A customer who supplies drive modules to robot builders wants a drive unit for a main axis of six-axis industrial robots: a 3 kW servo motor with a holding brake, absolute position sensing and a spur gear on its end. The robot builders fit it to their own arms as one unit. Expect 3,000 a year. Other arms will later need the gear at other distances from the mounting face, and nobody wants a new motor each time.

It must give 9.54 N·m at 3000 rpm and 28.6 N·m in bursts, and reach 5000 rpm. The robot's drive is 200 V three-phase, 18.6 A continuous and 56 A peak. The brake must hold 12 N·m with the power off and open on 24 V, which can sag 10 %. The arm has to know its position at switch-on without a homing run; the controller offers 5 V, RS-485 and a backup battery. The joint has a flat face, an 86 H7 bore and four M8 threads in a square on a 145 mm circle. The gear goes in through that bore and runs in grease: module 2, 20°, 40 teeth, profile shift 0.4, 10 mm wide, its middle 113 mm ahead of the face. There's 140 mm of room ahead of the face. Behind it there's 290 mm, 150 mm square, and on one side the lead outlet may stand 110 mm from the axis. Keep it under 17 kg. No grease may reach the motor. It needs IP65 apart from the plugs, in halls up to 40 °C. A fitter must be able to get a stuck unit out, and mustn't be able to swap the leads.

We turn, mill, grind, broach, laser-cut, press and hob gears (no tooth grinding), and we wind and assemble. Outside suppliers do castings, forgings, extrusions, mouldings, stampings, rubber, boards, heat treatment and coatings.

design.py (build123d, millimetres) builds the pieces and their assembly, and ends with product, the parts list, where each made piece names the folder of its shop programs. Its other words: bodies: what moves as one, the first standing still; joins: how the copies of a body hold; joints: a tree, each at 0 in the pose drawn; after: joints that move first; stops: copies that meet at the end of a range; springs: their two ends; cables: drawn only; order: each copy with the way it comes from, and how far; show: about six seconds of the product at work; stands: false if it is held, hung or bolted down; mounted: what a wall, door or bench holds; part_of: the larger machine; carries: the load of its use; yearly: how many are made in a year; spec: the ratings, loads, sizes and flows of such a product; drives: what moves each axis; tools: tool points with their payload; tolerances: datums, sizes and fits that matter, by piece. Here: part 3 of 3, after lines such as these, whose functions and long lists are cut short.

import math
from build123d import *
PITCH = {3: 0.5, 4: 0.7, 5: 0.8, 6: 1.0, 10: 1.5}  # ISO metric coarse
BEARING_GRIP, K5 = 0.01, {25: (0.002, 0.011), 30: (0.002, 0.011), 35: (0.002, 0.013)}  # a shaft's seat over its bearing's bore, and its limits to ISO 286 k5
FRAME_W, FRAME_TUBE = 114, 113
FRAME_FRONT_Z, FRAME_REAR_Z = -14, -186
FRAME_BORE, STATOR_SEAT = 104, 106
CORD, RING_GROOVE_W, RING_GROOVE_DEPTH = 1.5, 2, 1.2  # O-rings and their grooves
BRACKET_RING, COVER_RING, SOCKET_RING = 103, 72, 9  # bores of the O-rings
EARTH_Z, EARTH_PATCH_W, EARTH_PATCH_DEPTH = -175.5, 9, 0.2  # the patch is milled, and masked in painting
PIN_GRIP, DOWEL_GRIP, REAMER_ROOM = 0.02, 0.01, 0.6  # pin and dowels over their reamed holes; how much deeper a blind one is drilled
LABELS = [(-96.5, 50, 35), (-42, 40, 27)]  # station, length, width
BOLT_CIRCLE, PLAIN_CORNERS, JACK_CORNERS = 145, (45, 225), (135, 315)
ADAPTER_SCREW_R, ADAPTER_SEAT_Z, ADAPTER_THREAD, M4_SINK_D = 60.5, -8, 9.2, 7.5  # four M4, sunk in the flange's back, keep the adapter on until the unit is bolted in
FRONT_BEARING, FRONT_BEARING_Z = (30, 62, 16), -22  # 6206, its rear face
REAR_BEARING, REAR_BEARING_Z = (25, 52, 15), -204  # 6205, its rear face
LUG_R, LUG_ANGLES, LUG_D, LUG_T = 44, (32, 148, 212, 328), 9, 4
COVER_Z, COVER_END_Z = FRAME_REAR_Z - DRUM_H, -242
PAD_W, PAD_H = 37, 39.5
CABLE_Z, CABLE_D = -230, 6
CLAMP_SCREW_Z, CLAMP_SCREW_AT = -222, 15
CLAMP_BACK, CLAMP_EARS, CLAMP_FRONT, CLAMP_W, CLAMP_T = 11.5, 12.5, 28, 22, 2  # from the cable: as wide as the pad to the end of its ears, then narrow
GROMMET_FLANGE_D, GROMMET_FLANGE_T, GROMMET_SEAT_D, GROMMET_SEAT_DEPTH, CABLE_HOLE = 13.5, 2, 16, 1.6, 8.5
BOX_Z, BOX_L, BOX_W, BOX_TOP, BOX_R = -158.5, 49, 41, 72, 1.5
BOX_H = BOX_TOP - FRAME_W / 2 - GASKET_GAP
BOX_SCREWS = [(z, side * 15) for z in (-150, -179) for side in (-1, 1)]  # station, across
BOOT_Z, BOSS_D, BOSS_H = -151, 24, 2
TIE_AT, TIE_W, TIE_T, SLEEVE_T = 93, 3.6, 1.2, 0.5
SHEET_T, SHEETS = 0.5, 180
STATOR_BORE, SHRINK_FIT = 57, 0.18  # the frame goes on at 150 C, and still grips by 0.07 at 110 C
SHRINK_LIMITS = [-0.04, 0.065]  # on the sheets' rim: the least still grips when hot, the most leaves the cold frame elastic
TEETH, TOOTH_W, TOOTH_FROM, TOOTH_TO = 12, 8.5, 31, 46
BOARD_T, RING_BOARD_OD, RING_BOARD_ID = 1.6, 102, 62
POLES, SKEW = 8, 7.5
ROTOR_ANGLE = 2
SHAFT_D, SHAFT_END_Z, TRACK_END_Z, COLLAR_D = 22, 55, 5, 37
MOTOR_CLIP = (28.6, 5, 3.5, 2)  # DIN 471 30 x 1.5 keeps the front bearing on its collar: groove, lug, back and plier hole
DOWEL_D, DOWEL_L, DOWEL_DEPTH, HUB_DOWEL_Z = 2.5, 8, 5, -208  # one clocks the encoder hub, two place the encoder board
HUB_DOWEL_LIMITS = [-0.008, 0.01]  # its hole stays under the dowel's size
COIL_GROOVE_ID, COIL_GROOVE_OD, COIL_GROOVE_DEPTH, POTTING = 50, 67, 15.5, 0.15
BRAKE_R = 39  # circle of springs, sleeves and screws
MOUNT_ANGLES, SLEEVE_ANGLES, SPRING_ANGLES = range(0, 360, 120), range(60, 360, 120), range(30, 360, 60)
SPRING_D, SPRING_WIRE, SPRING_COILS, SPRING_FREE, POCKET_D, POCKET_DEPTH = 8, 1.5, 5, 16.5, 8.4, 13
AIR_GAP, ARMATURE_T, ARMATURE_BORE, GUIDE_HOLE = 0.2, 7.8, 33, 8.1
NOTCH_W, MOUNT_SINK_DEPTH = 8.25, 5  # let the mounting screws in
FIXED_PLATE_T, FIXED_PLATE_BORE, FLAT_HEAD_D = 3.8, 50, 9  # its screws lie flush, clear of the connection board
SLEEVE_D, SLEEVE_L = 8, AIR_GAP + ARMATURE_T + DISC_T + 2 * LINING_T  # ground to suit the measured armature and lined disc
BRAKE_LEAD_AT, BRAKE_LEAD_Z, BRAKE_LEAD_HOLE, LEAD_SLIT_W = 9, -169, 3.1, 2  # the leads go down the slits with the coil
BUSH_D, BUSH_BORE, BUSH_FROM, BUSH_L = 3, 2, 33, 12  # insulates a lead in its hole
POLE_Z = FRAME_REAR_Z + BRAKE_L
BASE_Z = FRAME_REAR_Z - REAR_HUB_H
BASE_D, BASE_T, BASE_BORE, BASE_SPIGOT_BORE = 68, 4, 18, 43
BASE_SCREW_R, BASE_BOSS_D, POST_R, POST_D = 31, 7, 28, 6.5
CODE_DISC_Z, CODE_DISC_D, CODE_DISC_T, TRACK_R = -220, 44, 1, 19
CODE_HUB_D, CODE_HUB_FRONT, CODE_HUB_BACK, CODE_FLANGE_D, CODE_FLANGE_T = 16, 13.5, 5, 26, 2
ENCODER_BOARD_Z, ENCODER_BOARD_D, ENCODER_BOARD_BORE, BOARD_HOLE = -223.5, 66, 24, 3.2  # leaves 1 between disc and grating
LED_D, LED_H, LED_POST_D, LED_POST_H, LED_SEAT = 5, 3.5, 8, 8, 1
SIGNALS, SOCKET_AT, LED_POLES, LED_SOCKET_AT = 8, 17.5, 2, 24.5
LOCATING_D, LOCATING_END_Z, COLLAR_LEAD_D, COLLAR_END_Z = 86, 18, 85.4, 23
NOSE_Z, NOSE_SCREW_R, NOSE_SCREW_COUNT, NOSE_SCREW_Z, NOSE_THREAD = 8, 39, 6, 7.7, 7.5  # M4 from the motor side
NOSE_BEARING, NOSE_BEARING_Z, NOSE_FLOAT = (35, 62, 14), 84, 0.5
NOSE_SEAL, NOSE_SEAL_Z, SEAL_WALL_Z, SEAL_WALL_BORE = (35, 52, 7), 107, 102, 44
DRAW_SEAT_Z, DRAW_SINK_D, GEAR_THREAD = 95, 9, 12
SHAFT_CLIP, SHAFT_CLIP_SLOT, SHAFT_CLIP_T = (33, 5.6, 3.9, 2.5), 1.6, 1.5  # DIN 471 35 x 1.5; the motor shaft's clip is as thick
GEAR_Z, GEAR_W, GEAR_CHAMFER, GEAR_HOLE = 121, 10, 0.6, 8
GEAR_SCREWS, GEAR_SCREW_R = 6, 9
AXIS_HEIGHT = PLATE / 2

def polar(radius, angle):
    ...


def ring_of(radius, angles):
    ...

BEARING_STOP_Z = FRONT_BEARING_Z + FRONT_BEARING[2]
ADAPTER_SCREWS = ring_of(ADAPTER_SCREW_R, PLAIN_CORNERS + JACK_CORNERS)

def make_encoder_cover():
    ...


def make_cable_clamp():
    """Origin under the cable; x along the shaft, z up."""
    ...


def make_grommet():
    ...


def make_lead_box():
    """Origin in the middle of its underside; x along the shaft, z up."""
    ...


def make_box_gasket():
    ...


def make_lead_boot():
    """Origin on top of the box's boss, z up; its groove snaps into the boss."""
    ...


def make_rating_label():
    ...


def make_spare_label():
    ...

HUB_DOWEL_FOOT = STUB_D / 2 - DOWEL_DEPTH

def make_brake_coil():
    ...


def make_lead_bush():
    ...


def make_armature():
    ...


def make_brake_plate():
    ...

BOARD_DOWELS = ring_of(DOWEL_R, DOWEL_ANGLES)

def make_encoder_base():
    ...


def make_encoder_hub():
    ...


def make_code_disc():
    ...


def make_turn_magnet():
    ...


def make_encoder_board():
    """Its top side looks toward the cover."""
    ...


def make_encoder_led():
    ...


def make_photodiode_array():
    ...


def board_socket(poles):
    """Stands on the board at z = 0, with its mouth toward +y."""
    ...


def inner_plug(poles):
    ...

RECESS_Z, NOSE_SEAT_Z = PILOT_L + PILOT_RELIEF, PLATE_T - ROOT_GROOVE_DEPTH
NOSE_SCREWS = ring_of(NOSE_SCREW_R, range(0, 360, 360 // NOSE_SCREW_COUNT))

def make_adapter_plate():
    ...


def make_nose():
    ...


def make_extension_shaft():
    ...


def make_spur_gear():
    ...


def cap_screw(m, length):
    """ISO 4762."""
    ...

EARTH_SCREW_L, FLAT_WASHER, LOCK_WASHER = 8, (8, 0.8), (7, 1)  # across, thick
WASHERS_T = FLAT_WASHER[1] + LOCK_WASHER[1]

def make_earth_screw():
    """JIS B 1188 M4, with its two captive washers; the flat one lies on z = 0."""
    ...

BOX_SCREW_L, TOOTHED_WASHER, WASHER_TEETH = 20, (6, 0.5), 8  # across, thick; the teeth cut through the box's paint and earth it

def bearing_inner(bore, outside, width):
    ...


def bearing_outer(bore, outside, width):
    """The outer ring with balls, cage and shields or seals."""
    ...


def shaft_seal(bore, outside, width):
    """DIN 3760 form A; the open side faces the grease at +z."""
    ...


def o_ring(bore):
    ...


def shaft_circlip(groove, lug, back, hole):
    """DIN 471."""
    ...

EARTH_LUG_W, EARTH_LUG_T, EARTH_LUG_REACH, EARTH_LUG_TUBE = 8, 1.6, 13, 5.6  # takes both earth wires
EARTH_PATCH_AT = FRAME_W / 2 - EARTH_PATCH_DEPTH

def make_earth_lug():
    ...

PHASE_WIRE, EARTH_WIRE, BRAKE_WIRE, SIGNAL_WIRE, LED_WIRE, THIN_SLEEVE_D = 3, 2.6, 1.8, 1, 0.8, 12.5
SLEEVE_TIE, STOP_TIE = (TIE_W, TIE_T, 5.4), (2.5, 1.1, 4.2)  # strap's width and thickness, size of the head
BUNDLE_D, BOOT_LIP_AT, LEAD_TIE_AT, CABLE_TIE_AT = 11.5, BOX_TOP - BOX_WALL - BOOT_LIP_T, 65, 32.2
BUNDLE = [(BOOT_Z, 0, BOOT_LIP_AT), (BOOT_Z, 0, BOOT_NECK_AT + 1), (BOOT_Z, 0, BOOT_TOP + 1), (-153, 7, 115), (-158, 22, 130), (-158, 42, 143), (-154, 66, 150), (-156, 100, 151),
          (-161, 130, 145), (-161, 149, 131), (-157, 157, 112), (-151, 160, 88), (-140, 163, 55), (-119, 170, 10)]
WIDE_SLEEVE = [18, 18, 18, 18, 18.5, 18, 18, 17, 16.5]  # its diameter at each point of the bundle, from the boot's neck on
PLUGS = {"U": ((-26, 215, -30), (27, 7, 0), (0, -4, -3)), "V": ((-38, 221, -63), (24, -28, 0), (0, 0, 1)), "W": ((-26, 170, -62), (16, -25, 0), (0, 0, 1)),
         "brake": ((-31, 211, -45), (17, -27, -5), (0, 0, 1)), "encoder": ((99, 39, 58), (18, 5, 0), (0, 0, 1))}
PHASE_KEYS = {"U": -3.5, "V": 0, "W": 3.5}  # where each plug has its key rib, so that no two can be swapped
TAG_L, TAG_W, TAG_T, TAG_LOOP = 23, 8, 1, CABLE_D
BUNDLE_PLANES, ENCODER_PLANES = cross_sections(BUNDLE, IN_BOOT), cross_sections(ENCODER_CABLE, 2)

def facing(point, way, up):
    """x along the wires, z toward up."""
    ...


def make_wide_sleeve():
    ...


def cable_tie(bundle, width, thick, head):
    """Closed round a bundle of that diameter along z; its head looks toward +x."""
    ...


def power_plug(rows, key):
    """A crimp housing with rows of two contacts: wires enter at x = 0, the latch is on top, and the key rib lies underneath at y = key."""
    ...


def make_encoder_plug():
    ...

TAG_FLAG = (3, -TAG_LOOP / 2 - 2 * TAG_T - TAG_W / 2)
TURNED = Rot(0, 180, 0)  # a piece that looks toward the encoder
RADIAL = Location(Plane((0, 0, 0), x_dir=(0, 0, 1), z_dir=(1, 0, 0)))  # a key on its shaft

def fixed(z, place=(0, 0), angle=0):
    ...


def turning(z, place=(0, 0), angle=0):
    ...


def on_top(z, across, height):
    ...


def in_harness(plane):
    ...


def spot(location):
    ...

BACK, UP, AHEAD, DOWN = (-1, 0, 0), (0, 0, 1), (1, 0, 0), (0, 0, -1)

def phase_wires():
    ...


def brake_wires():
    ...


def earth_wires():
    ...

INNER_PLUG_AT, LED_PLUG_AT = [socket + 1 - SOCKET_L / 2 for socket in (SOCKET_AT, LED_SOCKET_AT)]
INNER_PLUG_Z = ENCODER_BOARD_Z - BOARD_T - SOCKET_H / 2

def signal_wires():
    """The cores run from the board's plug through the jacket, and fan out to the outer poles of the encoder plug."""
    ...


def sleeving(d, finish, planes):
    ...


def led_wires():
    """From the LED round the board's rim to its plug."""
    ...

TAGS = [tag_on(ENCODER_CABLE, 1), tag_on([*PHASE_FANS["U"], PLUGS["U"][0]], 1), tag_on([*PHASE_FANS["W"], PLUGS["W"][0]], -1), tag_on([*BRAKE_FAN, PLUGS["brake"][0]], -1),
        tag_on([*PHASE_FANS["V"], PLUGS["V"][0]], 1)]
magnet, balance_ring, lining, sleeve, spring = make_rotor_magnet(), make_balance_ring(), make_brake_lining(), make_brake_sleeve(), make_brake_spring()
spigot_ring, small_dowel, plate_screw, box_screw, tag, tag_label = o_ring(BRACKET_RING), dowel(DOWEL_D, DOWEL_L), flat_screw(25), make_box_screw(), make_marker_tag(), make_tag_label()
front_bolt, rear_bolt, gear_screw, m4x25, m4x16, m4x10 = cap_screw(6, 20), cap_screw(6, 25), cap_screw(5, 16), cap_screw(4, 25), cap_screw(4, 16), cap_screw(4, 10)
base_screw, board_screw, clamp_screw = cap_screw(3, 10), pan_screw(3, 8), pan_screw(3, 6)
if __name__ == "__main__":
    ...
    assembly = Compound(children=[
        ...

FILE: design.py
        fixed(POLE_Z - COIL_GROOVE_DEPTH) * make_brake_coil(),  # Brake coil-1
        *[on_top(BRAKE_LEAD_Z, side * BRAKE_LEAD_AT, BUSH_FROM) * make_lead_bush() for side in (-1, 1)],  # Lead bush
        *[fixed(POLE_Z - POCKET_DEPTH, place) * spring for place in ring_of(BRAKE_R, SPRING_ANGLES)],  # Brake spring

        fixed(POLE_Z + AIR_GAP) * make_armature(),  # Armature-1
        *[fixed(POLE_Z, place) * sleeve for place in ring_of(BRAKE_R, SLEEVE_ANGLES)],  # Brake sleeve
        fixed(POLE_Z + SLEEVE_L) * make_brake_plate(),  # Brake plate-1
        *[fixed(POLE_Z + SLEEVE_L + FIXED_PLATE_T, place) * plate_screw for place in ring_of(BRAKE_R, SLEEVE_ANGLES)],  # Brake plate screw
        *[fixed(POLE_Z - MOUNT_SINK_DEPTH, place) * m4x25 for place in ring_of(BRAKE_R, MOUNT_ANGLES)],  # Brake body screw
        fixed(BASE_Z) * make_encoder_base(),  # Encoder base-1
        *[fixed(BASE_Z - BASE_T, place) * TURNED * base_screw for place in ring_of(BASE_SCREW_R, SLEEVE_ANGLES)],  # Encoder base screw
        fixed(BASE_Z - LED_POST_H + LED_SEAT, (0, -TRACK_R)) * TURNED * make_encoder_led(),  # Encoder LED-1
        *[fixed(ENCODER_BOARD_Z + DOWEL_DEPTH - DOWEL_L, place) * small_dowel for place in BOARD_DOWELS],  # Board dowel
        turning(HUB_DOWEL_Z, (HUB_DOWEL_FOOT, 0)) * RADIAL * small_dowel,  # Hub dowel-1
        turning(CODE_DISC_Z) * make_encoder_hub(),  # Encoder hub-1
        turning(CODE_DISC_Z) * make_code_disc(),  # Code disc-1
        turning(CODE_DISC_Z - CODE_HUB_BACK) * make_turn_magnet(),  # Turn magnet-1
        turning(CODE_DISC_Z - CODE_HUB_BACK) * TURNED * cap_screw(4, 12),  # Encoder hub screw-1
        fixed(ENCODER_BOARD_Z) * TURNED * make_encoder_board(),  # Encoder board-1
        fixed(ENCODER_BOARD_Z, (0, -TRACK_R)) * make_photodiode_array(),  # Photodiode array-1
        fixed(ENCODER_BOARD_Z - BOARD_T, (0, SOCKET_AT)) * TURNED * board_socket(SIGNALS),  # Encoder socket-1
        fixed(INNER_PLUG_Z, (0, INNER_PLUG_AT)) * inner_plug(SIGNALS),  # Encoder inner plug-1
        fixed(ENCODER_BOARD_Z - BOARD_T, (0, -LED_SOCKET_AT), 180) * TURNED * board_socket(LED_POLES),  # LED socket-1
        fixed(INNER_PLUG_Z, (0, -LED_PLUG_AT), 180) * inner_plug(LED_POLES),  # LED plug-1
        on_top(CABLE_Z, 0, CABLE_TIE_AT) * Rot(0, 0, 180) * cable_tie(CABLE_D, *STOP_TIE),  # Cable stop tie-1
        *[fixed(ENCODER_BOARD_Z - BOARD_T, place) * TURNED * board_screw for place in ring_of(POST_R, MOUNT_ANGLES)],  # Board screw
        fixed(COVER_Z - CORD / 2) * o_ring(COVER_RING),  # Cover O-ring-1
        fixed(COVER_Z) * make_encoder_cover(),  # Encoder cover-1
        *[fixed(COVER_Z - LUG_T, place) * TURNED * m4x10 for place in ring_of(LUG_R, LUG_ANGLES)],  # Cover screw
        on_top(CABLE_Z, 0, PAD_H - GROMMET_SEAT_DEPTH) * make_grommet(),  # Grommet-1
        on_top(CABLE_Z, 0, PAD_H) * make_cable_clamp(),  # Cable clamp-1
        *[on_top(CLAMP_SCREW_Z, side * CLAMP_SCREW_AT, PAD_H + CLAMP_T) * clamp_screw for side in (-1, 1)],  # Clamp screw
        on_top(EARTH_Z, 0, EARTH_PATCH_AT) * make_earth_lug(),  # Earth lug-1
        on_top(EARTH_Z, 0, EARTH_PATCH_AT + EARTH_LUG_T) * make_earth_screw(),  # Earth screw-1
        on_top(BOOT_Z, 0, LEAD_TIE_AT) * cable_tie(BUNDLE_D, *STOP_TIE),  # Lead stop tie-1
        on_top(BOX_Z, 0, FRAME_W / 2) * make_box_gasket(),  # Box gasket-1
        on_top(BOX_Z, 0, BOX_TOP - BOX_H) * make_lead_box(),  # Lead box-1
        *[on_top(z, across, BOX_TOP) * box_screw for z, across in BOX_SCREWS],  # Box screw
        on_top(BOOT_Z, 0, BOX_TOP + BOSS_H) * make_lead_boot(),  # Lead boot-1
        on_top(*BUNDLE[1]) * make_wide_sleeve(),  # Wide sleeve-1
        on_top(BOOT_Z, 0, TIE_AT) * Rot(0, 0, 235) * cable_tie(WIDE_SLEEVE[0], *SLEEVE_TIE),  # Sleeve tie-1
        in_harness(facing(*PLUGS["U"])) * power_plug(1, PHASE_KEYS["U"]),  # Phase plug U-1
        in_harness(facing(*PLUGS["V"])) * power_plug(1, PHASE_KEYS["V"]),  # Phase plug V-1
        in_harness(facing(*PLUGS["W"])) * power_plug(1, PHASE_KEYS["W"]),  # Phase plug W-1
        in_harness(facing(*PLUGS["brake"])) * power_plug(2, 0),  # Brake plug-1
        in_harness(facing(*PLUGS["encoder"])) * make_encoder_plug(),  # Encoder plug-1
        *[in_harness(plane) * tag for plane in TAGS],  # Marker tag
        *[in_harness(plane) * Pos(*TAG_FLAG, TAG_T) * tag_label for plane in TAGS],  # Tag label
        on_top(LABELS[0][0], 0, FRAME_W / 2) * make_rating_label(),  # Rating label-1
        on_top(LABELS[1][0], 0, FRAME_W / 2) * make_spare_label(),  # Spare label-1
        fixed(0) * make_adapter_plate(),  # Adapter plate-1
        fixed(0) * make_nose(),  # Nose-1
        *[fixed(NOSE_SCREW_Z, place) * TURNED * m4x10 for place in NOSE_SCREWS],  # Nose screw
        *[fixed(ADAPTER_SEAT_Z, place) * TURNED * m4x16 for place in ADAPTER_SCREWS],  # Adapter screw
        turning(0) * make_extension_shaft(),  # Extension shaft-1
        turning(SHAFT_END_Z + RING_GROOVE_DEPTH / 2) * o_ring(SOCKET_RING),  # Socket O-ring-1
        fixed(NOSE_BEARING_Z) * bearing_outer(*NOSE_BEARING),  # Nose bearing outer ring-1
        turning(NOSE_BEARING_Z) * bearing_inner(*NOSE_BEARING),  # Nose bearing inner ring-1
        turning(NOSE_BEARING_Z - SHAFT_CLIP_T) * shaft_circlip(*SHAFT_CLIP),  # Shaft circlip-1
        turning(DRAW_SEAT_Z) * cap_screw(5, 50),  # Draw bolt-1
        fixed(NOSE_SEAL_Z) * shaft_seal(*NOSE_SEAL),  # Nose seal-1
        turning(GEAR_Z) * make_spur_gear(),  # Spur gear-1
        *[turning(GEAR_Z + GEAR_W, (GEAR_SCREW_R, 0), 360 * k / GEAR_SCREWS) * gear_screw for k in range(GEAR_SCREWS)],  # Gear screw
    ])


def copies(name, count, first=1):
    return [f"{name}-{k}" for k in range(first, first + count)]


def made(folder, material, finish):
    return {"folder": folder, "material": material, "finish": finish}


def bought(name, material, finish, grams, **more):
    return {"bought": name, "material": material, "finish": finish, "grams": grams, **more}


def shaft_seat(bearing, z):
    """The fit of an inner ring that starts at z."""
    bore, _, width = bearing
    return {"at": [0, (bore + BEARING_GRIP) / 2, z + width / 2], "size": [round(limit - BEARING_GRIP, 3) for limit in K5[bore]]}


def housing_seat(bearing, z):
    """The fit of an outer ring that starts at z."""
    _, outside, width = bearing
    return {"at": [0, outside / 2, z + width / 4], "size": "H6"}


def put(names, way=None, travel=None):
    step = {"put": [names] if isinstance(names, str) else list(names)}
    return step | {"from": list(way), "travel": travel} if way else step


def stack(names, way):
    return [put(names[0]), *[put(name, way, 3) for name in names[1:]]]


def outward(angle):
    return (0, *[round(v, 4) for v in polar(1, angle)])


def formed(names, how):
    return {"put": [names] if isinstance(names, str) else list(names), "in_place": how}


STATOR_SHEETS, ROTOR_SHEETS = copies("Stator lamination", SHEETS), copies("Rotor lamination", SHEETS)
COILS, LINERS, MAGNETS = copies("Stator coil", TEETH), copies("Slot liner", TEETH), copies("Rotor magnet", 2 * POLES)
BLACK, IRON, DARK = "#1b1b1a paint", "#2b251e phosphated iron", "blackened steel"
A380, SHEET_STEEL = "aluminium A380", "electrical steel M400-50A"
PHASE_PLUGS = [f"Phase plug {phase}" for phase in PHASE_KEYS]
LOCKED_SCREWS = {  # name: count, and the piece that it is screwed into
    "Gear screw": (GEAR_SCREWS, "Extension shaft-1"), "Draw bolt": (1, "Motor shaft-1"), "Encoder hub screw": (1, "Motor shaft-1"), "Set screw": (1, "Brake hub-1"),
    "Nose screw": (NOSE_SCREW_COUNT, "Nose-1"), "Adapter screw": (4, "Adapter plate-1"), "Front bracket bolt": (4, "Frame-1"), "Rear bracket bolt": (4, "Frame-1"), "Box screw": (4, "Frame-1"),
    "Brake plate screw": (3, "Brake body-1"), "Brake body screw": (3, "Rear bracket-1"), "Encoder base screw": (3, "Rear bracket-1"), "Cover screw": (4, "Rear bracket-1"),
    "Board screw": (3, "Encoder base-1"), "Clamp screw": (2, "Encoder cover-1"),
}

product = {
    "name": "3 kW robot-axis servo motor with adapter nose and spur gear",
    "yearly": 3000,
    "pieces": {
        "Frame": made("frame", "aluminium 6063-T6", BLACK),
        "Front bracket": made("front_bracket", A380, BLACK),
        "Rear bracket": made("rear_bracket", A380, BLACK),
        "Encoder cover": made("encoder_cover", A380, BLACK),
        "Cable clamp": made("cable_clamp", A380, BLACK),
        "Grommet": made("grommet", "rubber NBR", "black rubber"),
        "Lead box": made("lead_box", A380, BLACK),
        "Box gasket": made("box_gasket", "rubber NBR", "black rubber"),
        "Lead boot": made("lead_boot", "rubber NBR", "black rubber"),
        "Rating label": made("rating_label", "PET", "#eee9d8 plastic"),
        "Spare label": made("spare_label", "PET", "#eee9d8 plastic"),
        "Stator lamination": made("stator_lamination", SHEET_STEEL, "steel"),
        "End insulator": made("end_insulator", "PBT-GF30 V0", "#d9d2bd plastic"),
        "Connection board": made("connection_board", "FR4", "green plastic"),
        "Motor shaft": made("motor_shaft", "steel C45", "steel"),
        "Rotor lamination": made("rotor_lamination", SHEET_STEEL, "steel"),
        "Balance ring": made("balance_ring", "brass C360", "brass"),
        "Brake body": made("brake_body", "mild steel S235", "zinc steel"),
        "Armature": made("armature", "mild steel S235", "steel"),
        "Brake plate": made("brake_plate", "mild steel S235", "steel"),
        "Brake disc": made("brake_disc", "stainless steel 304", "stainless steel"),
        "Brake hub": made("brake_hub", "steel C45", DARK),
        "Brake sleeve": made("brake_sleeve", "stainless steel 303", "stainless steel"),
        "Brake spring": made("brake_spring", "spring steel", "steel"),
        "Encoder base": made("encoder_base", A380, "aluminium"),
        "Encoder hub": made("encoder_hub", "aluminium 6061-T6", "aluminium"),
        "Encoder board": made("encoder_board", "FR4", "green plastic"),
        "Adapter plate": made("adapter_plate", "cast iron", IRON),
        "Nose": made("nose", "cast iron", IRON),
        "Extension shaft": made("extension_shaft", "alloy steel 42CrMo4", DARK),
        "Spur gear": made("spur_gear", "alloy steel 42CrMo4", "#6e6259 steel"),
        "Slot liner": bought("aramid slot paper 0.25, class H", "aramid paper", "#e4d6a8 plastic", 1.1, flexible=True),
        # The wire is bought, and the coils are wound from it in the works
        "Stator coil": bought("enamelled copper wire 0.85, class H, 72 turns, 0.49 ohm, 4.7 A", "copper", "copper", 82),
        "Brake coil": bought("enamelled copper wire 0.335, 850 turns, potted: solenoid coil 24 V 19 W", "copper", "copper", 128),
        "Rotor magnet": bought("NdFeB arc magnet N45SH 17 x 4 x 45, crowned", "NdFeB", "nickel", 19),
        "Magnet band": bought("glass-fibre banding tape 0.2, resin-impregnated", "glass fibre", "#b9a56a plastic", 6),
        "Lead bush": bought("silicone insulating sleeving 2 x 0.5, cut 12 long", "silicone", "white rubber", 0.05),
        "Brake lining": bought("friction lining 68 x 57 x 1.5, resin-bonded, ground flat, static friction 0.35 or more up to 150 C", "friction material", "#5a4a3a plastic", 3.3),
        "Front bearing outer ring": bought("ball bearing 6206-2Z 30 x 62 x 16", "bearing steel", "steel", 140),
        "Front bearing inner ring": bought("ball bearing 6206-2Z 30 x 62 x 16", "bearing steel", "steel", 60),
        # Rubbing seals keep its grease from the brake's linings
        "Rear bearing outer ring": bought("ball bearing 6205-2RS 25 x 52 x 15, rubbing FKM seals, greased for life", "bearing steel", "steel", 90),
        "Rear bearing inner ring": bought("ball bearing 6205-2RS 25 x 52 x 15, rubbing FKM seals, greased for life", "bearing steel", "steel", 40),
        "Nose bearing outer ring": bought("ball bearing 6007-2RZ 35 x 62 x 14", "bearing steel", "steel", 105),
        "Nose bearing inner ring": bought("ball bearing 6007-2RZ 35 x 62 x 14", "bearing steel", "steel", 50),
        "Wave washer": bought("wave spring washer for bearing 6205, 51.6 x 43.5 x 0.6, 100 N", "spring steel", "bright steel", 2.85, flexible=True),
        "Bore circlip": bought("bore circlip DIN 472 62 x 2, groove 65 x 2.15", "spring steel", "blackened spring steel", 12),
        "Shaft circlip": bought("shaft circlip DIN 471 35 x 1.5, groove 33 x 1.6", "spring steel", "blackened spring steel", 4.1),
        "Motor shaft circlip": bought("shaft circlip DIN 471 30 x 1.5, groove 28.6 x 1.6", "spring steel", "blackened spring steel", 3.3),
        "Motor shaft seal": bought("rotary shaft seal 30 x 47 x 6, type A, FKM, lip packed with high-temperature grease", "rubber FKM", "#5b3a28 rubber", 12),
        "Nose seal": bought("rotary shaft seal 35 x 52 x 7, type A, FKM", "rubber FKM", "black rubber", 16),
        "Bracket O-ring": {"bought": f"ORING {BRACKET_RING}x{CORD}"},
        "Front bearing O-ring": {"bought": f"ORING {FRONT_BEARING[1]}x{CORD}"},
        "Rear bearing O-ring": {"bought": f"ORING {REAR_BEARING[1]}x{CORD}"},
        "Cover O-ring": {"bought": f"ORING {COVER_RING}x{CORD}"},
        "Socket O-ring": {"bought": f"ORING {SOCKET_RING}x{CORD}"},
        "Drive key": bought("parallel key JIS B 1301, round ends, 8 x 7 x 25, steel C45", "steel C45", "bright steel", 10.2),
        "Brake key": bought("parallel key DIN6885 A 6 x 6 x 14, steel C45", "steel C45", "bright steel", 3.6),
        "Stator pin": {"bought": "ISO2338 4x6", "finish": DARK},
        "Hub dowel": {"bought": f"ISO2338 {DOWEL_D}x{DOWEL_L}"},
        "Board dowel": {"bought": f"ISO2338 {DOWEL_D}x{DOWEL_L}"},
        "Set screw": {"bought": "ISO4026 M5x8", "finish": DARK},
        "Front bracket bolt": {"bought": "ISO4762 M6x20", "finish": DARK},
        "Rear bracket bolt": {"bought": "ISO4762 M6x25", "finish": "#6f5b35 steel"},
        "Brake plate screw": {"bought": "ISO10642 M4x25", "finish": DARK},
        "Brake body screw": {"bought": "ISO4762 M4x25", "finish": DARK},
        "Encoder base screw": {"bought": "ISO4762 M3x10"},
        "Encoder hub screw": {"bought": "ISO4762 M4x12", "finish": "stainless steel"},  # A4, so that it leads none of the brake's flux to the turn sensors
        "Board screw": {"bought": "ISO7045 M3x8"},
        "Cover screw": {"bought": "ISO4762 M4x10", "finish": DARK},
        "Clamp screw": {"bought": "ISO7045 M3x6", "finish": "zinc steel"},
        "Earth screw": bought("pan head screw JIS B 1188 M4 x 8 with captive spring and flat washers", "steel", "zinc steel", 1.9,
                              threads=[{"male": True, "d": 4, "pitch": PITCH[4], "from": [0, 0, 0], "to": [0, 0, WASHERS_T - EARTH_SCREW_L]}]),
        "Box screw": bought("pan head screw JIS B 1188 M3 x 20 with captive toothed washer", "steel", DARK, 1.5,
                            threads=[{"male": True, "d": 3, "pitch": PITCH[3], "from": [0, 0, 0], "to": [0, 0, TOOTHED_WASHER[1] - BOX_SCREW_L]}]),
        "Nose screw": {"bought": "ISO4762 M4x10", "finish": DARK},
        "Adapter screw": {"bought": "ISO4762 M4x16", "finish": DARK},
        "Draw bolt": {"bought": "ISO4762 M5x50", "finish": DARK},
        "Gear screw": {"bought": "ISO4762 M5x16", "finish": DARK},  # class 12.9 at 9.5 N m: friction alone holds 2.7 times the peak torque
        "Code disc": bought("glass code disc 44 x 16 x 1, 17 bit absolute", "glass", "clear", 3.3),
        "Turn magnet": bought("NdFeB ring magnet N35SH 22 x 16 x 4, two poles across", "NdFeB", "nickel", 5.4),  # 46 mT at the sensors, where the brake's stray field is 5
        "Encoder LED": bought("infrared LED with collimating lens, 850 nm, 1.5 V 20 mA", "epoxy", "clear", 0.2),
        "Photodiode array": bought("encoder photodiode array with grating, optical QFN-20, 3.3 V 15 mA", "epoxy", "black plastic", 0.1),
        "Encoder socket": bought("board socket JST GH SM08B, 8 poles, 1 A", "PA9T", "#efe6d2 plastic", 0.3),
        "Encoder inner plug": bought("crimp plug JST GHR-08V, 8 poles, 1 A", "PBT", "#efe6d2 plastic", 0.2),
        "LED socket": bought("board socket JST GH SM02B, 2 poles, 1 A", "PA9T", "#efe6d2 plastic", 0.13),
        "LED plug": bought("crimp plug JST GHR-02V, 2 poles, 1 A", "PBT", "#efe6d2 plastic", 0.07),
        "Earth lug": bought("bare ring terminal 5.5 mm2, M4, narrow", "copper, tinned", "tin", 1.8),
        "Wide sleeve": bought("PVC insulating sleeve 18 x 0.5, 200 long", "PVC", "#33302c plastic", 7, flexible=True),
        "Sleeve tie": bought("cable tie 3.6 x 140, nylon, 180 N", "pa66", "natural white nylon", 0.71, flexible=True),
        "Lead stop tie": bought("cable tie 2.5 x 100, nylon, 80 N", "pa66", "natural white nylon", 0.3, flexible=True),
        "Cable stop tie": bought("cable tie 2.5 x 100, nylon, 80 N", "pa66", "natural white nylon", 0.3, flexible=True),
        **{name: bought(f"keyed crimp plug, 2 poles, 5.7 pitch, 600 V 30 A a pole, coding {coding}", "PA66", "#f1e8d2 plastic", 5) for name, coding in zip(PHASE_PLUGS, "XYZ")},
        "Brake plug": bought("keyed crimp plug, 4 poles of which 2 mate first, 5.7 pitch, 600 V 30 A a pole", "PA66", "#f1e8d2 plastic", 8),
        "Encoder plug": bought("keyed crimp plug, 12 poles, 2.5 pitch, 250 V 3 A a pole", "PA66", "black plastic", 4),
        "Marker tag": bought("marker cable tie with tag 23 x 8", "pa66", "black plastic", 0.4, flexible=True),
        "Tag label": bought("adhesive label 16 x 5", "PET", "white plastic", 0.02),
    },
    "bodies": {
        "frame": ["Frame-1"],
        # The lined disc turns with the rotor, and also slides a tenth on its hub as the brake opens
        "rotor": ["Motor shaft-1", *ROTOR_SHEETS, *MAGNETS, "Magnet band-1", *copies("Balance ring", 2), "Front bearing inner ring-1", "Motor shaft circlip-1", "Rear bearing inner ring-1", "Drive key-1", "Brake key-1",
                  "Brake hub-1", "Set screw-1", "Brake disc-1", *copies("Brake lining", 2), "Hub dowel-1", "Encoder hub-1", "Code disc-1", "Turn magnet-1", "Encoder hub screw-1", "Extension shaft-1", "Socket O-ring-1",
                  "Nose bearing inner ring-1", "Shaft circlip-1", "Draw bolt-1", "Spur gear-1", *copies("Gear screw", GEAR_SCREWS)],
        "armature": ["Armature-1"],
    },
    "joins": [
        *[[sheet, "Frame-1", "press"] for sheet in STATOR_SHEETS],  # the bonded stack is shrunk into the heated frame
        *[[a, b, "glue"] for sheets in (STATOR_SHEETS, ROTOR_SHEETS) for a, b in zip(sheets, sheets[1:])],  # bonding varnish
        # Impregnating resin binds each of these to all that it touches
        ["End insulator-1", STATOR_SHEETS[-1], "glue"], ["End insulator-2", STATOR_SHEETS[0], "glue"],
        *[[liner, coil, "glue"] for liner, coil in zip(LINERS, COILS)],
        *[[coil, "End insulator-1", "glue"] for coil in COILS],
        ["Connection board-1", "End insulator-2", "glue"],
        *[[coil, "Connection board-1", "solder"] for coil in COILS],
        ["Stator pin-1", "Frame-1", "press"], ["Hub dowel-1", "Motor shaft-1", "press"], *[[pin, "Encoder base-1", "press"] for pin in copies("Board dowel", 2)],
        *[[sheet, "Motor shaft-1", "press"] for sheet in ROTOR_SHEETS],
        *[[ring, "Motor shaft-1", "press"] for ring in copies("Balance ring", 2)],
        *[[magnet, ROTOR_SHEETS[SHEETS // 4 + k // POLES * SHEETS // 2], "glue"] for k, magnet in enumerate(MAGNETS)],  # bonded to every sheet under it
        *[["Magnet band-1", magnet, "glue"] for magnet in MAGNETS],
        ["Front bearing inner ring-1", "Motor shaft-1", "press"], ["Rear bearing inner ring-1", "Motor shaft-1", "press"], ["Nose bearing inner ring-1", "Extension shaft-1", "press"],
        ["Motor shaft seal-1", "Front bracket-1", "press"], ["Nose seal-1", "Nose-1", "press"],
        ["Nose-1", "Adapter plate-1", "glue"],  # anaerobic flange sealant keeps the gearbox's grease from the screw holes; the screws carry the load
        ["Bore circlip-1", "Front bracket-1", "snap"], ["Motor shaft circlip-1", "Motor shaft-1", "snap"], ["Shaft circlip-1", "Extension shaft-1", "snap"],
        ["Brake hub-1", "Motor shaft-1", "press"], *[[name, "Brake body-1", "glue"] for name in ["Brake coil-1", *copies("Lead bush", 2)]],
        *[[lining, "Brake disc-1", "glue"] for lining in copies("Brake lining", 2)],
        # Elastic adhesive on the faces alone: the disc, centred by its track, on the hub's flange, and the magnet on the disc
        ["Code disc-1", "Encoder hub-1", "glue"], ["Turn magnet-1", "Code disc-1", "glue"],
        ["Encoder LED-1", "Encoder base-1", "glue"],
        ["Photodiode array-1", "Encoder board-1", "solder"], ["Encoder socket-1", "Encoder board-1", "solder"], ["LED socket-1", "Encoder board-1", "solder"],
        ["Encoder inner plug-1", "Encoder socket-1", "press"], ["LED plug-1", "LED socket-1", "press"],  # they latch in
        ["Lead boot-1", "Lead box-1", "snap"], ["Sleeve tie-1", "Wide sleeve-1", "tie"],
        ["Wide sleeve-1", "Lead boot-1", "press"],  # pushed on; the tie squeezes sleeve and boot onto the wires
        # Medium thread locker, which a key undoes; it also seals the through threads of the box screws
        *[[screw, piece, "glue"] for name, (count, piece) in LOCKED_SCREWS.items() for screw in copies(name, count)],
        ["Rating label-1", "Frame-1", "glue"], ["Spare label-1", "Frame-1", "glue"],
        *[[sticker, tag, "glue"] for sticker, tag in zip(copies("Tag label", len(TAGS)), copies("Marker tag", len(TAGS)))],
    ],
    "tolerances": {
        "Motor shaft": {"features": [shaft_seat(FRONT_BEARING, FRONT_BEARING_Z), shaft_seat(REAR_BEARING, REAR_BEARING_Z),
                                     {"at": [0, MOTOR_CLIP[0] / 2, BEARING_STOP_Z + SHAFT_CLIP_SLOT / 2], "size": "h12"},
                                     {"at": [HUB_DOWEL_FOOT + DOWEL_DEPTH / 2, 0, HUB_DOWEL_Z], "d": DOWEL_D - DOWEL_GRIP, "size": HUB_DOWEL_LIMITS}]},
        "Extension shaft": {"features": [shaft_seat(NOSE_BEARING, NOSE_BEARING_Z)]},
        "Front bracket": {"features": [housing_seat(FRONT_BEARING, FRONT_BEARING_Z), housing_seat(FRONT_BEARING, FRONT_BEARING_Z + FRONT_BEARING[2] / 2)]},
        "Rear bracket": {"features": [housing_seat(REAR_BEARING, z - FRAME_REAR_Z) for z in (REAR_BEARING_Z, REAR_BEARING_Z + REAR_BEARING[2] / 2)]},
        "Nose": {"features": [housing_seat(NOSE_BEARING, NOSE_BEARING_Z), {"at": [0, LOCATING_D / 2, (NOSE_SEAT_Z + LOCATING_END_Z) / 2], "size": "h7"}]},
        "Stator lamination": {"features": [{"at": [0, (STATOR_SEAT + SHRINK_FIT) / 2, SHEET_T / 2], "size": SHRINK_LIMITS}]},
    },
    "joints": [
        {"name": "shaft", "type": "hinge", "on": "frame", "moves": "rotor", "at": [0, 0, AXIS_HEIGHT], "axis": AHEAD, "after": {"brake": AIR_GAP}},
        # The Brake coil pulls the armature off, and the springs push it back.
        {"name": "brake", "type": "slide", "on": "frame", "moves": "armature", "at": [POLE_Z + AIR_GAP, 0, AXIS_HEIGHT], "axis": BACK, "range": [0, AIR_GAP]},
    ],
    "stops": [{"joint": "brake", "at": 0, "between": ["Armature-1", "Brake lining-1"]}, {"joint": "brake", "at": AIR_GAP, "between": ["Armature-1", "Brake body-1"]}],
    "springs": [{"copy": name, "from": ["frame", spot(fixed(POLE_Z - POCKET_DEPTH, place))], "to": ["armature", spot(fixed(POLE_Z + AIR_GAP, place))]}
                for name, place in zip(copies("Brake spring", 6), ring_of(BRAKE_R, SPRING_ANGLES))],
    "drives": [
        {"joint": "shaft", "by": ["Stator coil-1", "Rotor magnet-1"], "rated": 9.54, "peak": 28.6, "speed": 30000, "brake": True},  # rated at 3000 rpm, 5000 at the most
    ],
    "tools": [{"on": "Spur gear-1", "at": [GEAR_Z + GEAR_W / 2, 0, AXIS_HEIGHT], "payload_kg": 0}],  # the gear gives torque and carries no weight
    # Supplies come from the robot's controller, whose stop button takes away the inverter's power and the brake's 24 V.
    # The controller also holds the breaker, the overload trip, the brake's fuse and surge suppressor, and the backup battery.
    # Inverter, 3 x 200 V, 18.6 A rated, 56 A peak: Phase plugs U, V and W, 60 A each, two wires of 2 mm2 each, Connection board, four coils a phase, star point.
    # Brake output, 24 V 0.8 A: Brake plug, two yellow wires of 0.5 mm2, Brake coil.
    # Earth, as thick as a phase: the two leading poles of the Brake plug, two green wires of 2 mm2, Earth lug on the bare patch of the Frame; also the mounting bolts.
    # Brackets, cover and adapter are earthed through their unpainted seats, the Lead box through the toothed washers of its screws.
    # Encoder input, 5 V 0.1 A, backup battery 3.6 V 0.1 mA, RS-485, reset and screen: Encoder plug, black cable of 8 cores, Encoder socket.
    # The Encoder board feeds the Encoder LED, 20 mA, through the LED socket and two wires.
    "cables": [
        *phase_wires(), *brake_wires(), *earth_wires(), *signal_wires(), *led_wires(),
        # Thin sleeve, cable jacket and the heat-shrink sleeve over the screen's end are hollow and lie round their wires
        sleeving(THIN_SLEEVE_D, "#2a2724 rubber", BUNDLE_PLANES[-5:]),
        sleeving(CABLE_D, "black plastic", ENCODER_PLANES[:-1]),
        sleeving(CABLE_D, "#2a2724 rubber", ENCODER_PLANES[-2:]),
    ],

    "order": [
        {"group": "rotor", "steps": [
            put("Motor shaft-1"), put("Balance ring-1", BACK, 190),
            {"group": "core", "steps": stack(ROTOR_SHEETS, BACK)}, put("@core", BACK, 190),
            *[put(name, outward(ROTOR_ANGLE + k // POLES * SKEW + 360 * k / POLES), 10) for k, name in enumerate(MAGNETS)],
            put("Balance ring-2", BACK, 100), formed("Magnet band-1", "wound"),
            put("Brake key-1", outward(ROTOR_ANGLE), 10), put("Brake hub-1", BACK, 85), put("Set screw-1", outward(ROTOR_ANGLE + 180), 12),
            # The brake is closed round its hub, in plain view: the disc is on the square before the springs clamp it
            {"group": "lined disc", "steps": [put("Brake disc-1"), put("Brake lining-1", BACK, 5), put("Brake lining-2", AHEAD, 5), put("Brake plate-1", AHEAD, 5)]},
            put("@lined disc", BACK, 80),
            {"group": "rear end", "steps": [
                put("Rear bracket-1"), put("Bracket O-ring-2", AHEAD, 10), put("Rear bearing O-ring-1", BACK, 15),
                {"group": "brake magnet", "steps": [put("Brake body-1"), put("Brake coil-1", AHEAD, 20), put(copies("Lead bush", 2), UP, 15)]},
                put("@brake magnet", AHEAD, 15), put(copies("Brake body screw", 3), AHEAD, 45),
                put(copies("Brake spring", 6), AHEAD, 15), put("Armature-1", AHEAD, 15), put(copies("Brake sleeve", 3), AHEAD, 15)]},
            put("@rear end", BACK, 75), put(copies("Brake plate screw", 3), AHEAD, 30),
            put(["Rear bearing outer ring-1", "Rear bearing inner ring-1"], BACK, 35)]},
        # The rotor stands upright in the press, with the shaft's rear shoulder on a tube of 24 x 11, until the front bearing is on
        put("@rotor"),
        {"group": "housing", "steps": [
            put("Frame-1"),
            {"group": "stator", "steps": [
                *stack(STATOR_SHEETS, AHEAD), put("End insulator-1", AHEAD, 10), put("End insulator-2", BACK, 10), put(LINERS, AHEAD, 110),
                formed(COILS, "wound"), put("Connection board-1", BACK, 10)]},
            put("@stator", AHEAD, 140), put("Stator pin-1", (0, -1, 0), 10)]},
        # Guide rods lead the stator down over the magnets, and the brake's leads are drawn out through the window
        put("@housing", AHEAD, 250), put(copies("Rear bracket bolt", 4), BACK, 30),
        {"group": "front end", "steps": [
            put("Front bracket-1"), put("Front bearing O-ring-1", BACK, 15), put(["Front bearing outer ring-1", "Front bearing inner ring-1"], BACK, 30), put("Bore circlip-1", BACK, 10),
            put("Bracket O-ring-1", BACK, 15)]},
        # A sleeve through the seal's empty seat presses the inner ring on; the force goes down the shaft into the tube, past brake and rear bearing
        put("@front end", AHEAD, 90), put(copies("Front bracket bolt", 4), AHEAD, 35), put("Motor shaft circlip-1", AHEAD, 65),
        # The nose is dry inside, so this seal's lip runs on the grease that is packed into it
        put("Motor shaft seal-1", AHEAD, 65), put("Drive key-1", outward(ROTOR_ANGLE), 10),
        put("Hub dowel-1", outward(ROTOR_ANGLE), 6), put("Wave washer-1", BACK, 20),
        {"group": "base", "steps": [put("Encoder base-1"), put(copies("Board dowel", 2), BACK, 10), put("Encoder LED-1", BACK, 10)]},
        put("@base", BACK, 20), put(copies("Encoder base screw", 3), BACK, 25),
        {"group": "code wheel", "steps": [put("Encoder hub-1"), put("Code disc-1", BACK, 10), put("Turn magnet-1", BACK, 10)]},
        put("@code wheel", BACK, 20), put("Encoder hub screw-1", BACK, 20),
        {"group": "reader", "steps": [put("Encoder board-1"), put("Photodiode array-1", AHEAD, 5), put(["Encoder socket-1", "LED socket-1"], BACK, 5)]},
        put("@reader", BACK, 15), put(copies("Board screw", 3), BACK, 15), put("LED plug-1", DOWN, 8), put("Encoder inner plug-1", UP, 8), formed("Cable stop tie-1", "tied"),
        # Clamp, grommet and cover hang on the encoder cable from before its plug is fitted, and slide along it to their places
        put("Cover O-ring-1", BACK, 35), put("Encoder cover-1", BACK, 45), put(copies("Cover screw", 4), BACK, 50),
        put("Grommet-1", UP, 10), put("Cable clamp-1", UP, 15), put(copies("Clamp screw", 2), UP, 15),
        put("Earth lug-1", UP, 10), put("Earth screw-1", UP, 10), put("Box gasket-1", UP, 10), formed("Lead stop tie-1", "tied"),
        {"group": "outlet", "steps": [put("Lead box-1"), put("Lead boot-1", UP, 10)]},
        put("@outlet", UP, 15), put(copies("Box screw", 4), UP, 45),
        {"group": "extension", "steps": [
            put("Extension shaft-1"), put("Socket O-ring-1", BACK, 55), put(["Nose bearing outer ring-1", "Nose bearing inner ring-1"], BACK, 95), put("Shaft circlip-1", BACK, 80)]},
        put("@extension", AHEAD, 55), put("Draw bolt-1", AHEAD, 85),
        {"group": "adapter", "steps": [put("Adapter plate-1"), put("Nose-1", AHEAD, 10), put(copies("Nose screw", NOSE_SCREW_COUNT), BACK, 20)]},
        put("@adapter", AHEAD, 130), put(copies("Adapter screw", 4), BACK, 25), put("Nose seal-1", AHEAD, 25),
        put("Spur gear-1", AHEAD, 10), put(copies("Gear screw", GEAR_SCREWS), AHEAD, 25),
        formed("Wide sleeve-1", "threaded"), formed("Sleeve tie-1", "tied"),
        put([*[f"{name}-1" for name in PHASE_PLUGS], "Brake plug-1", "Encoder plug-1"], AHEAD, 5), formed(copies("Marker tag", len(TAGS)), "tied"), put(copies("Tag label", len(TAGS)), UP, 3),
        put(["Rating label-1", "Spare label-1"], UP, 5),
    ],
    "show": [
        {"move": {"brake": AIR_GAP}, "seconds": 0.4},
        {"move": {"shaft": 720}, "seconds": 2.4},
        {"move": {"shaft": 315}, "seconds": 1.6},
        {"move": {"shaft": 360}, "seconds": 0.8},
        {"move": {"brake": 0}, "seconds": 0.8},
    ],
    "carries": [{"on": ["Spur gear-1"], "newtons": 760}],  # tooth force at peak torque
    "stands": False,
    "mounted": ["Adapter plate-1"],
    "part_of": "industrial robot",
    "spec": {
        "grams": 15000,  # estimate: an 11 kg motor with 4 kg of adapter, extension and gear
        "size": [378, None, None],
        "volts": 200, "watts": 3000,
        "ip": 65,
        "mates": [["Adapter plate-1", f"PCD {BOLT_CIRCLE}"]],
        "loads": [{"joint": "shaft", "newton_metres": 28.6}],
    },
}
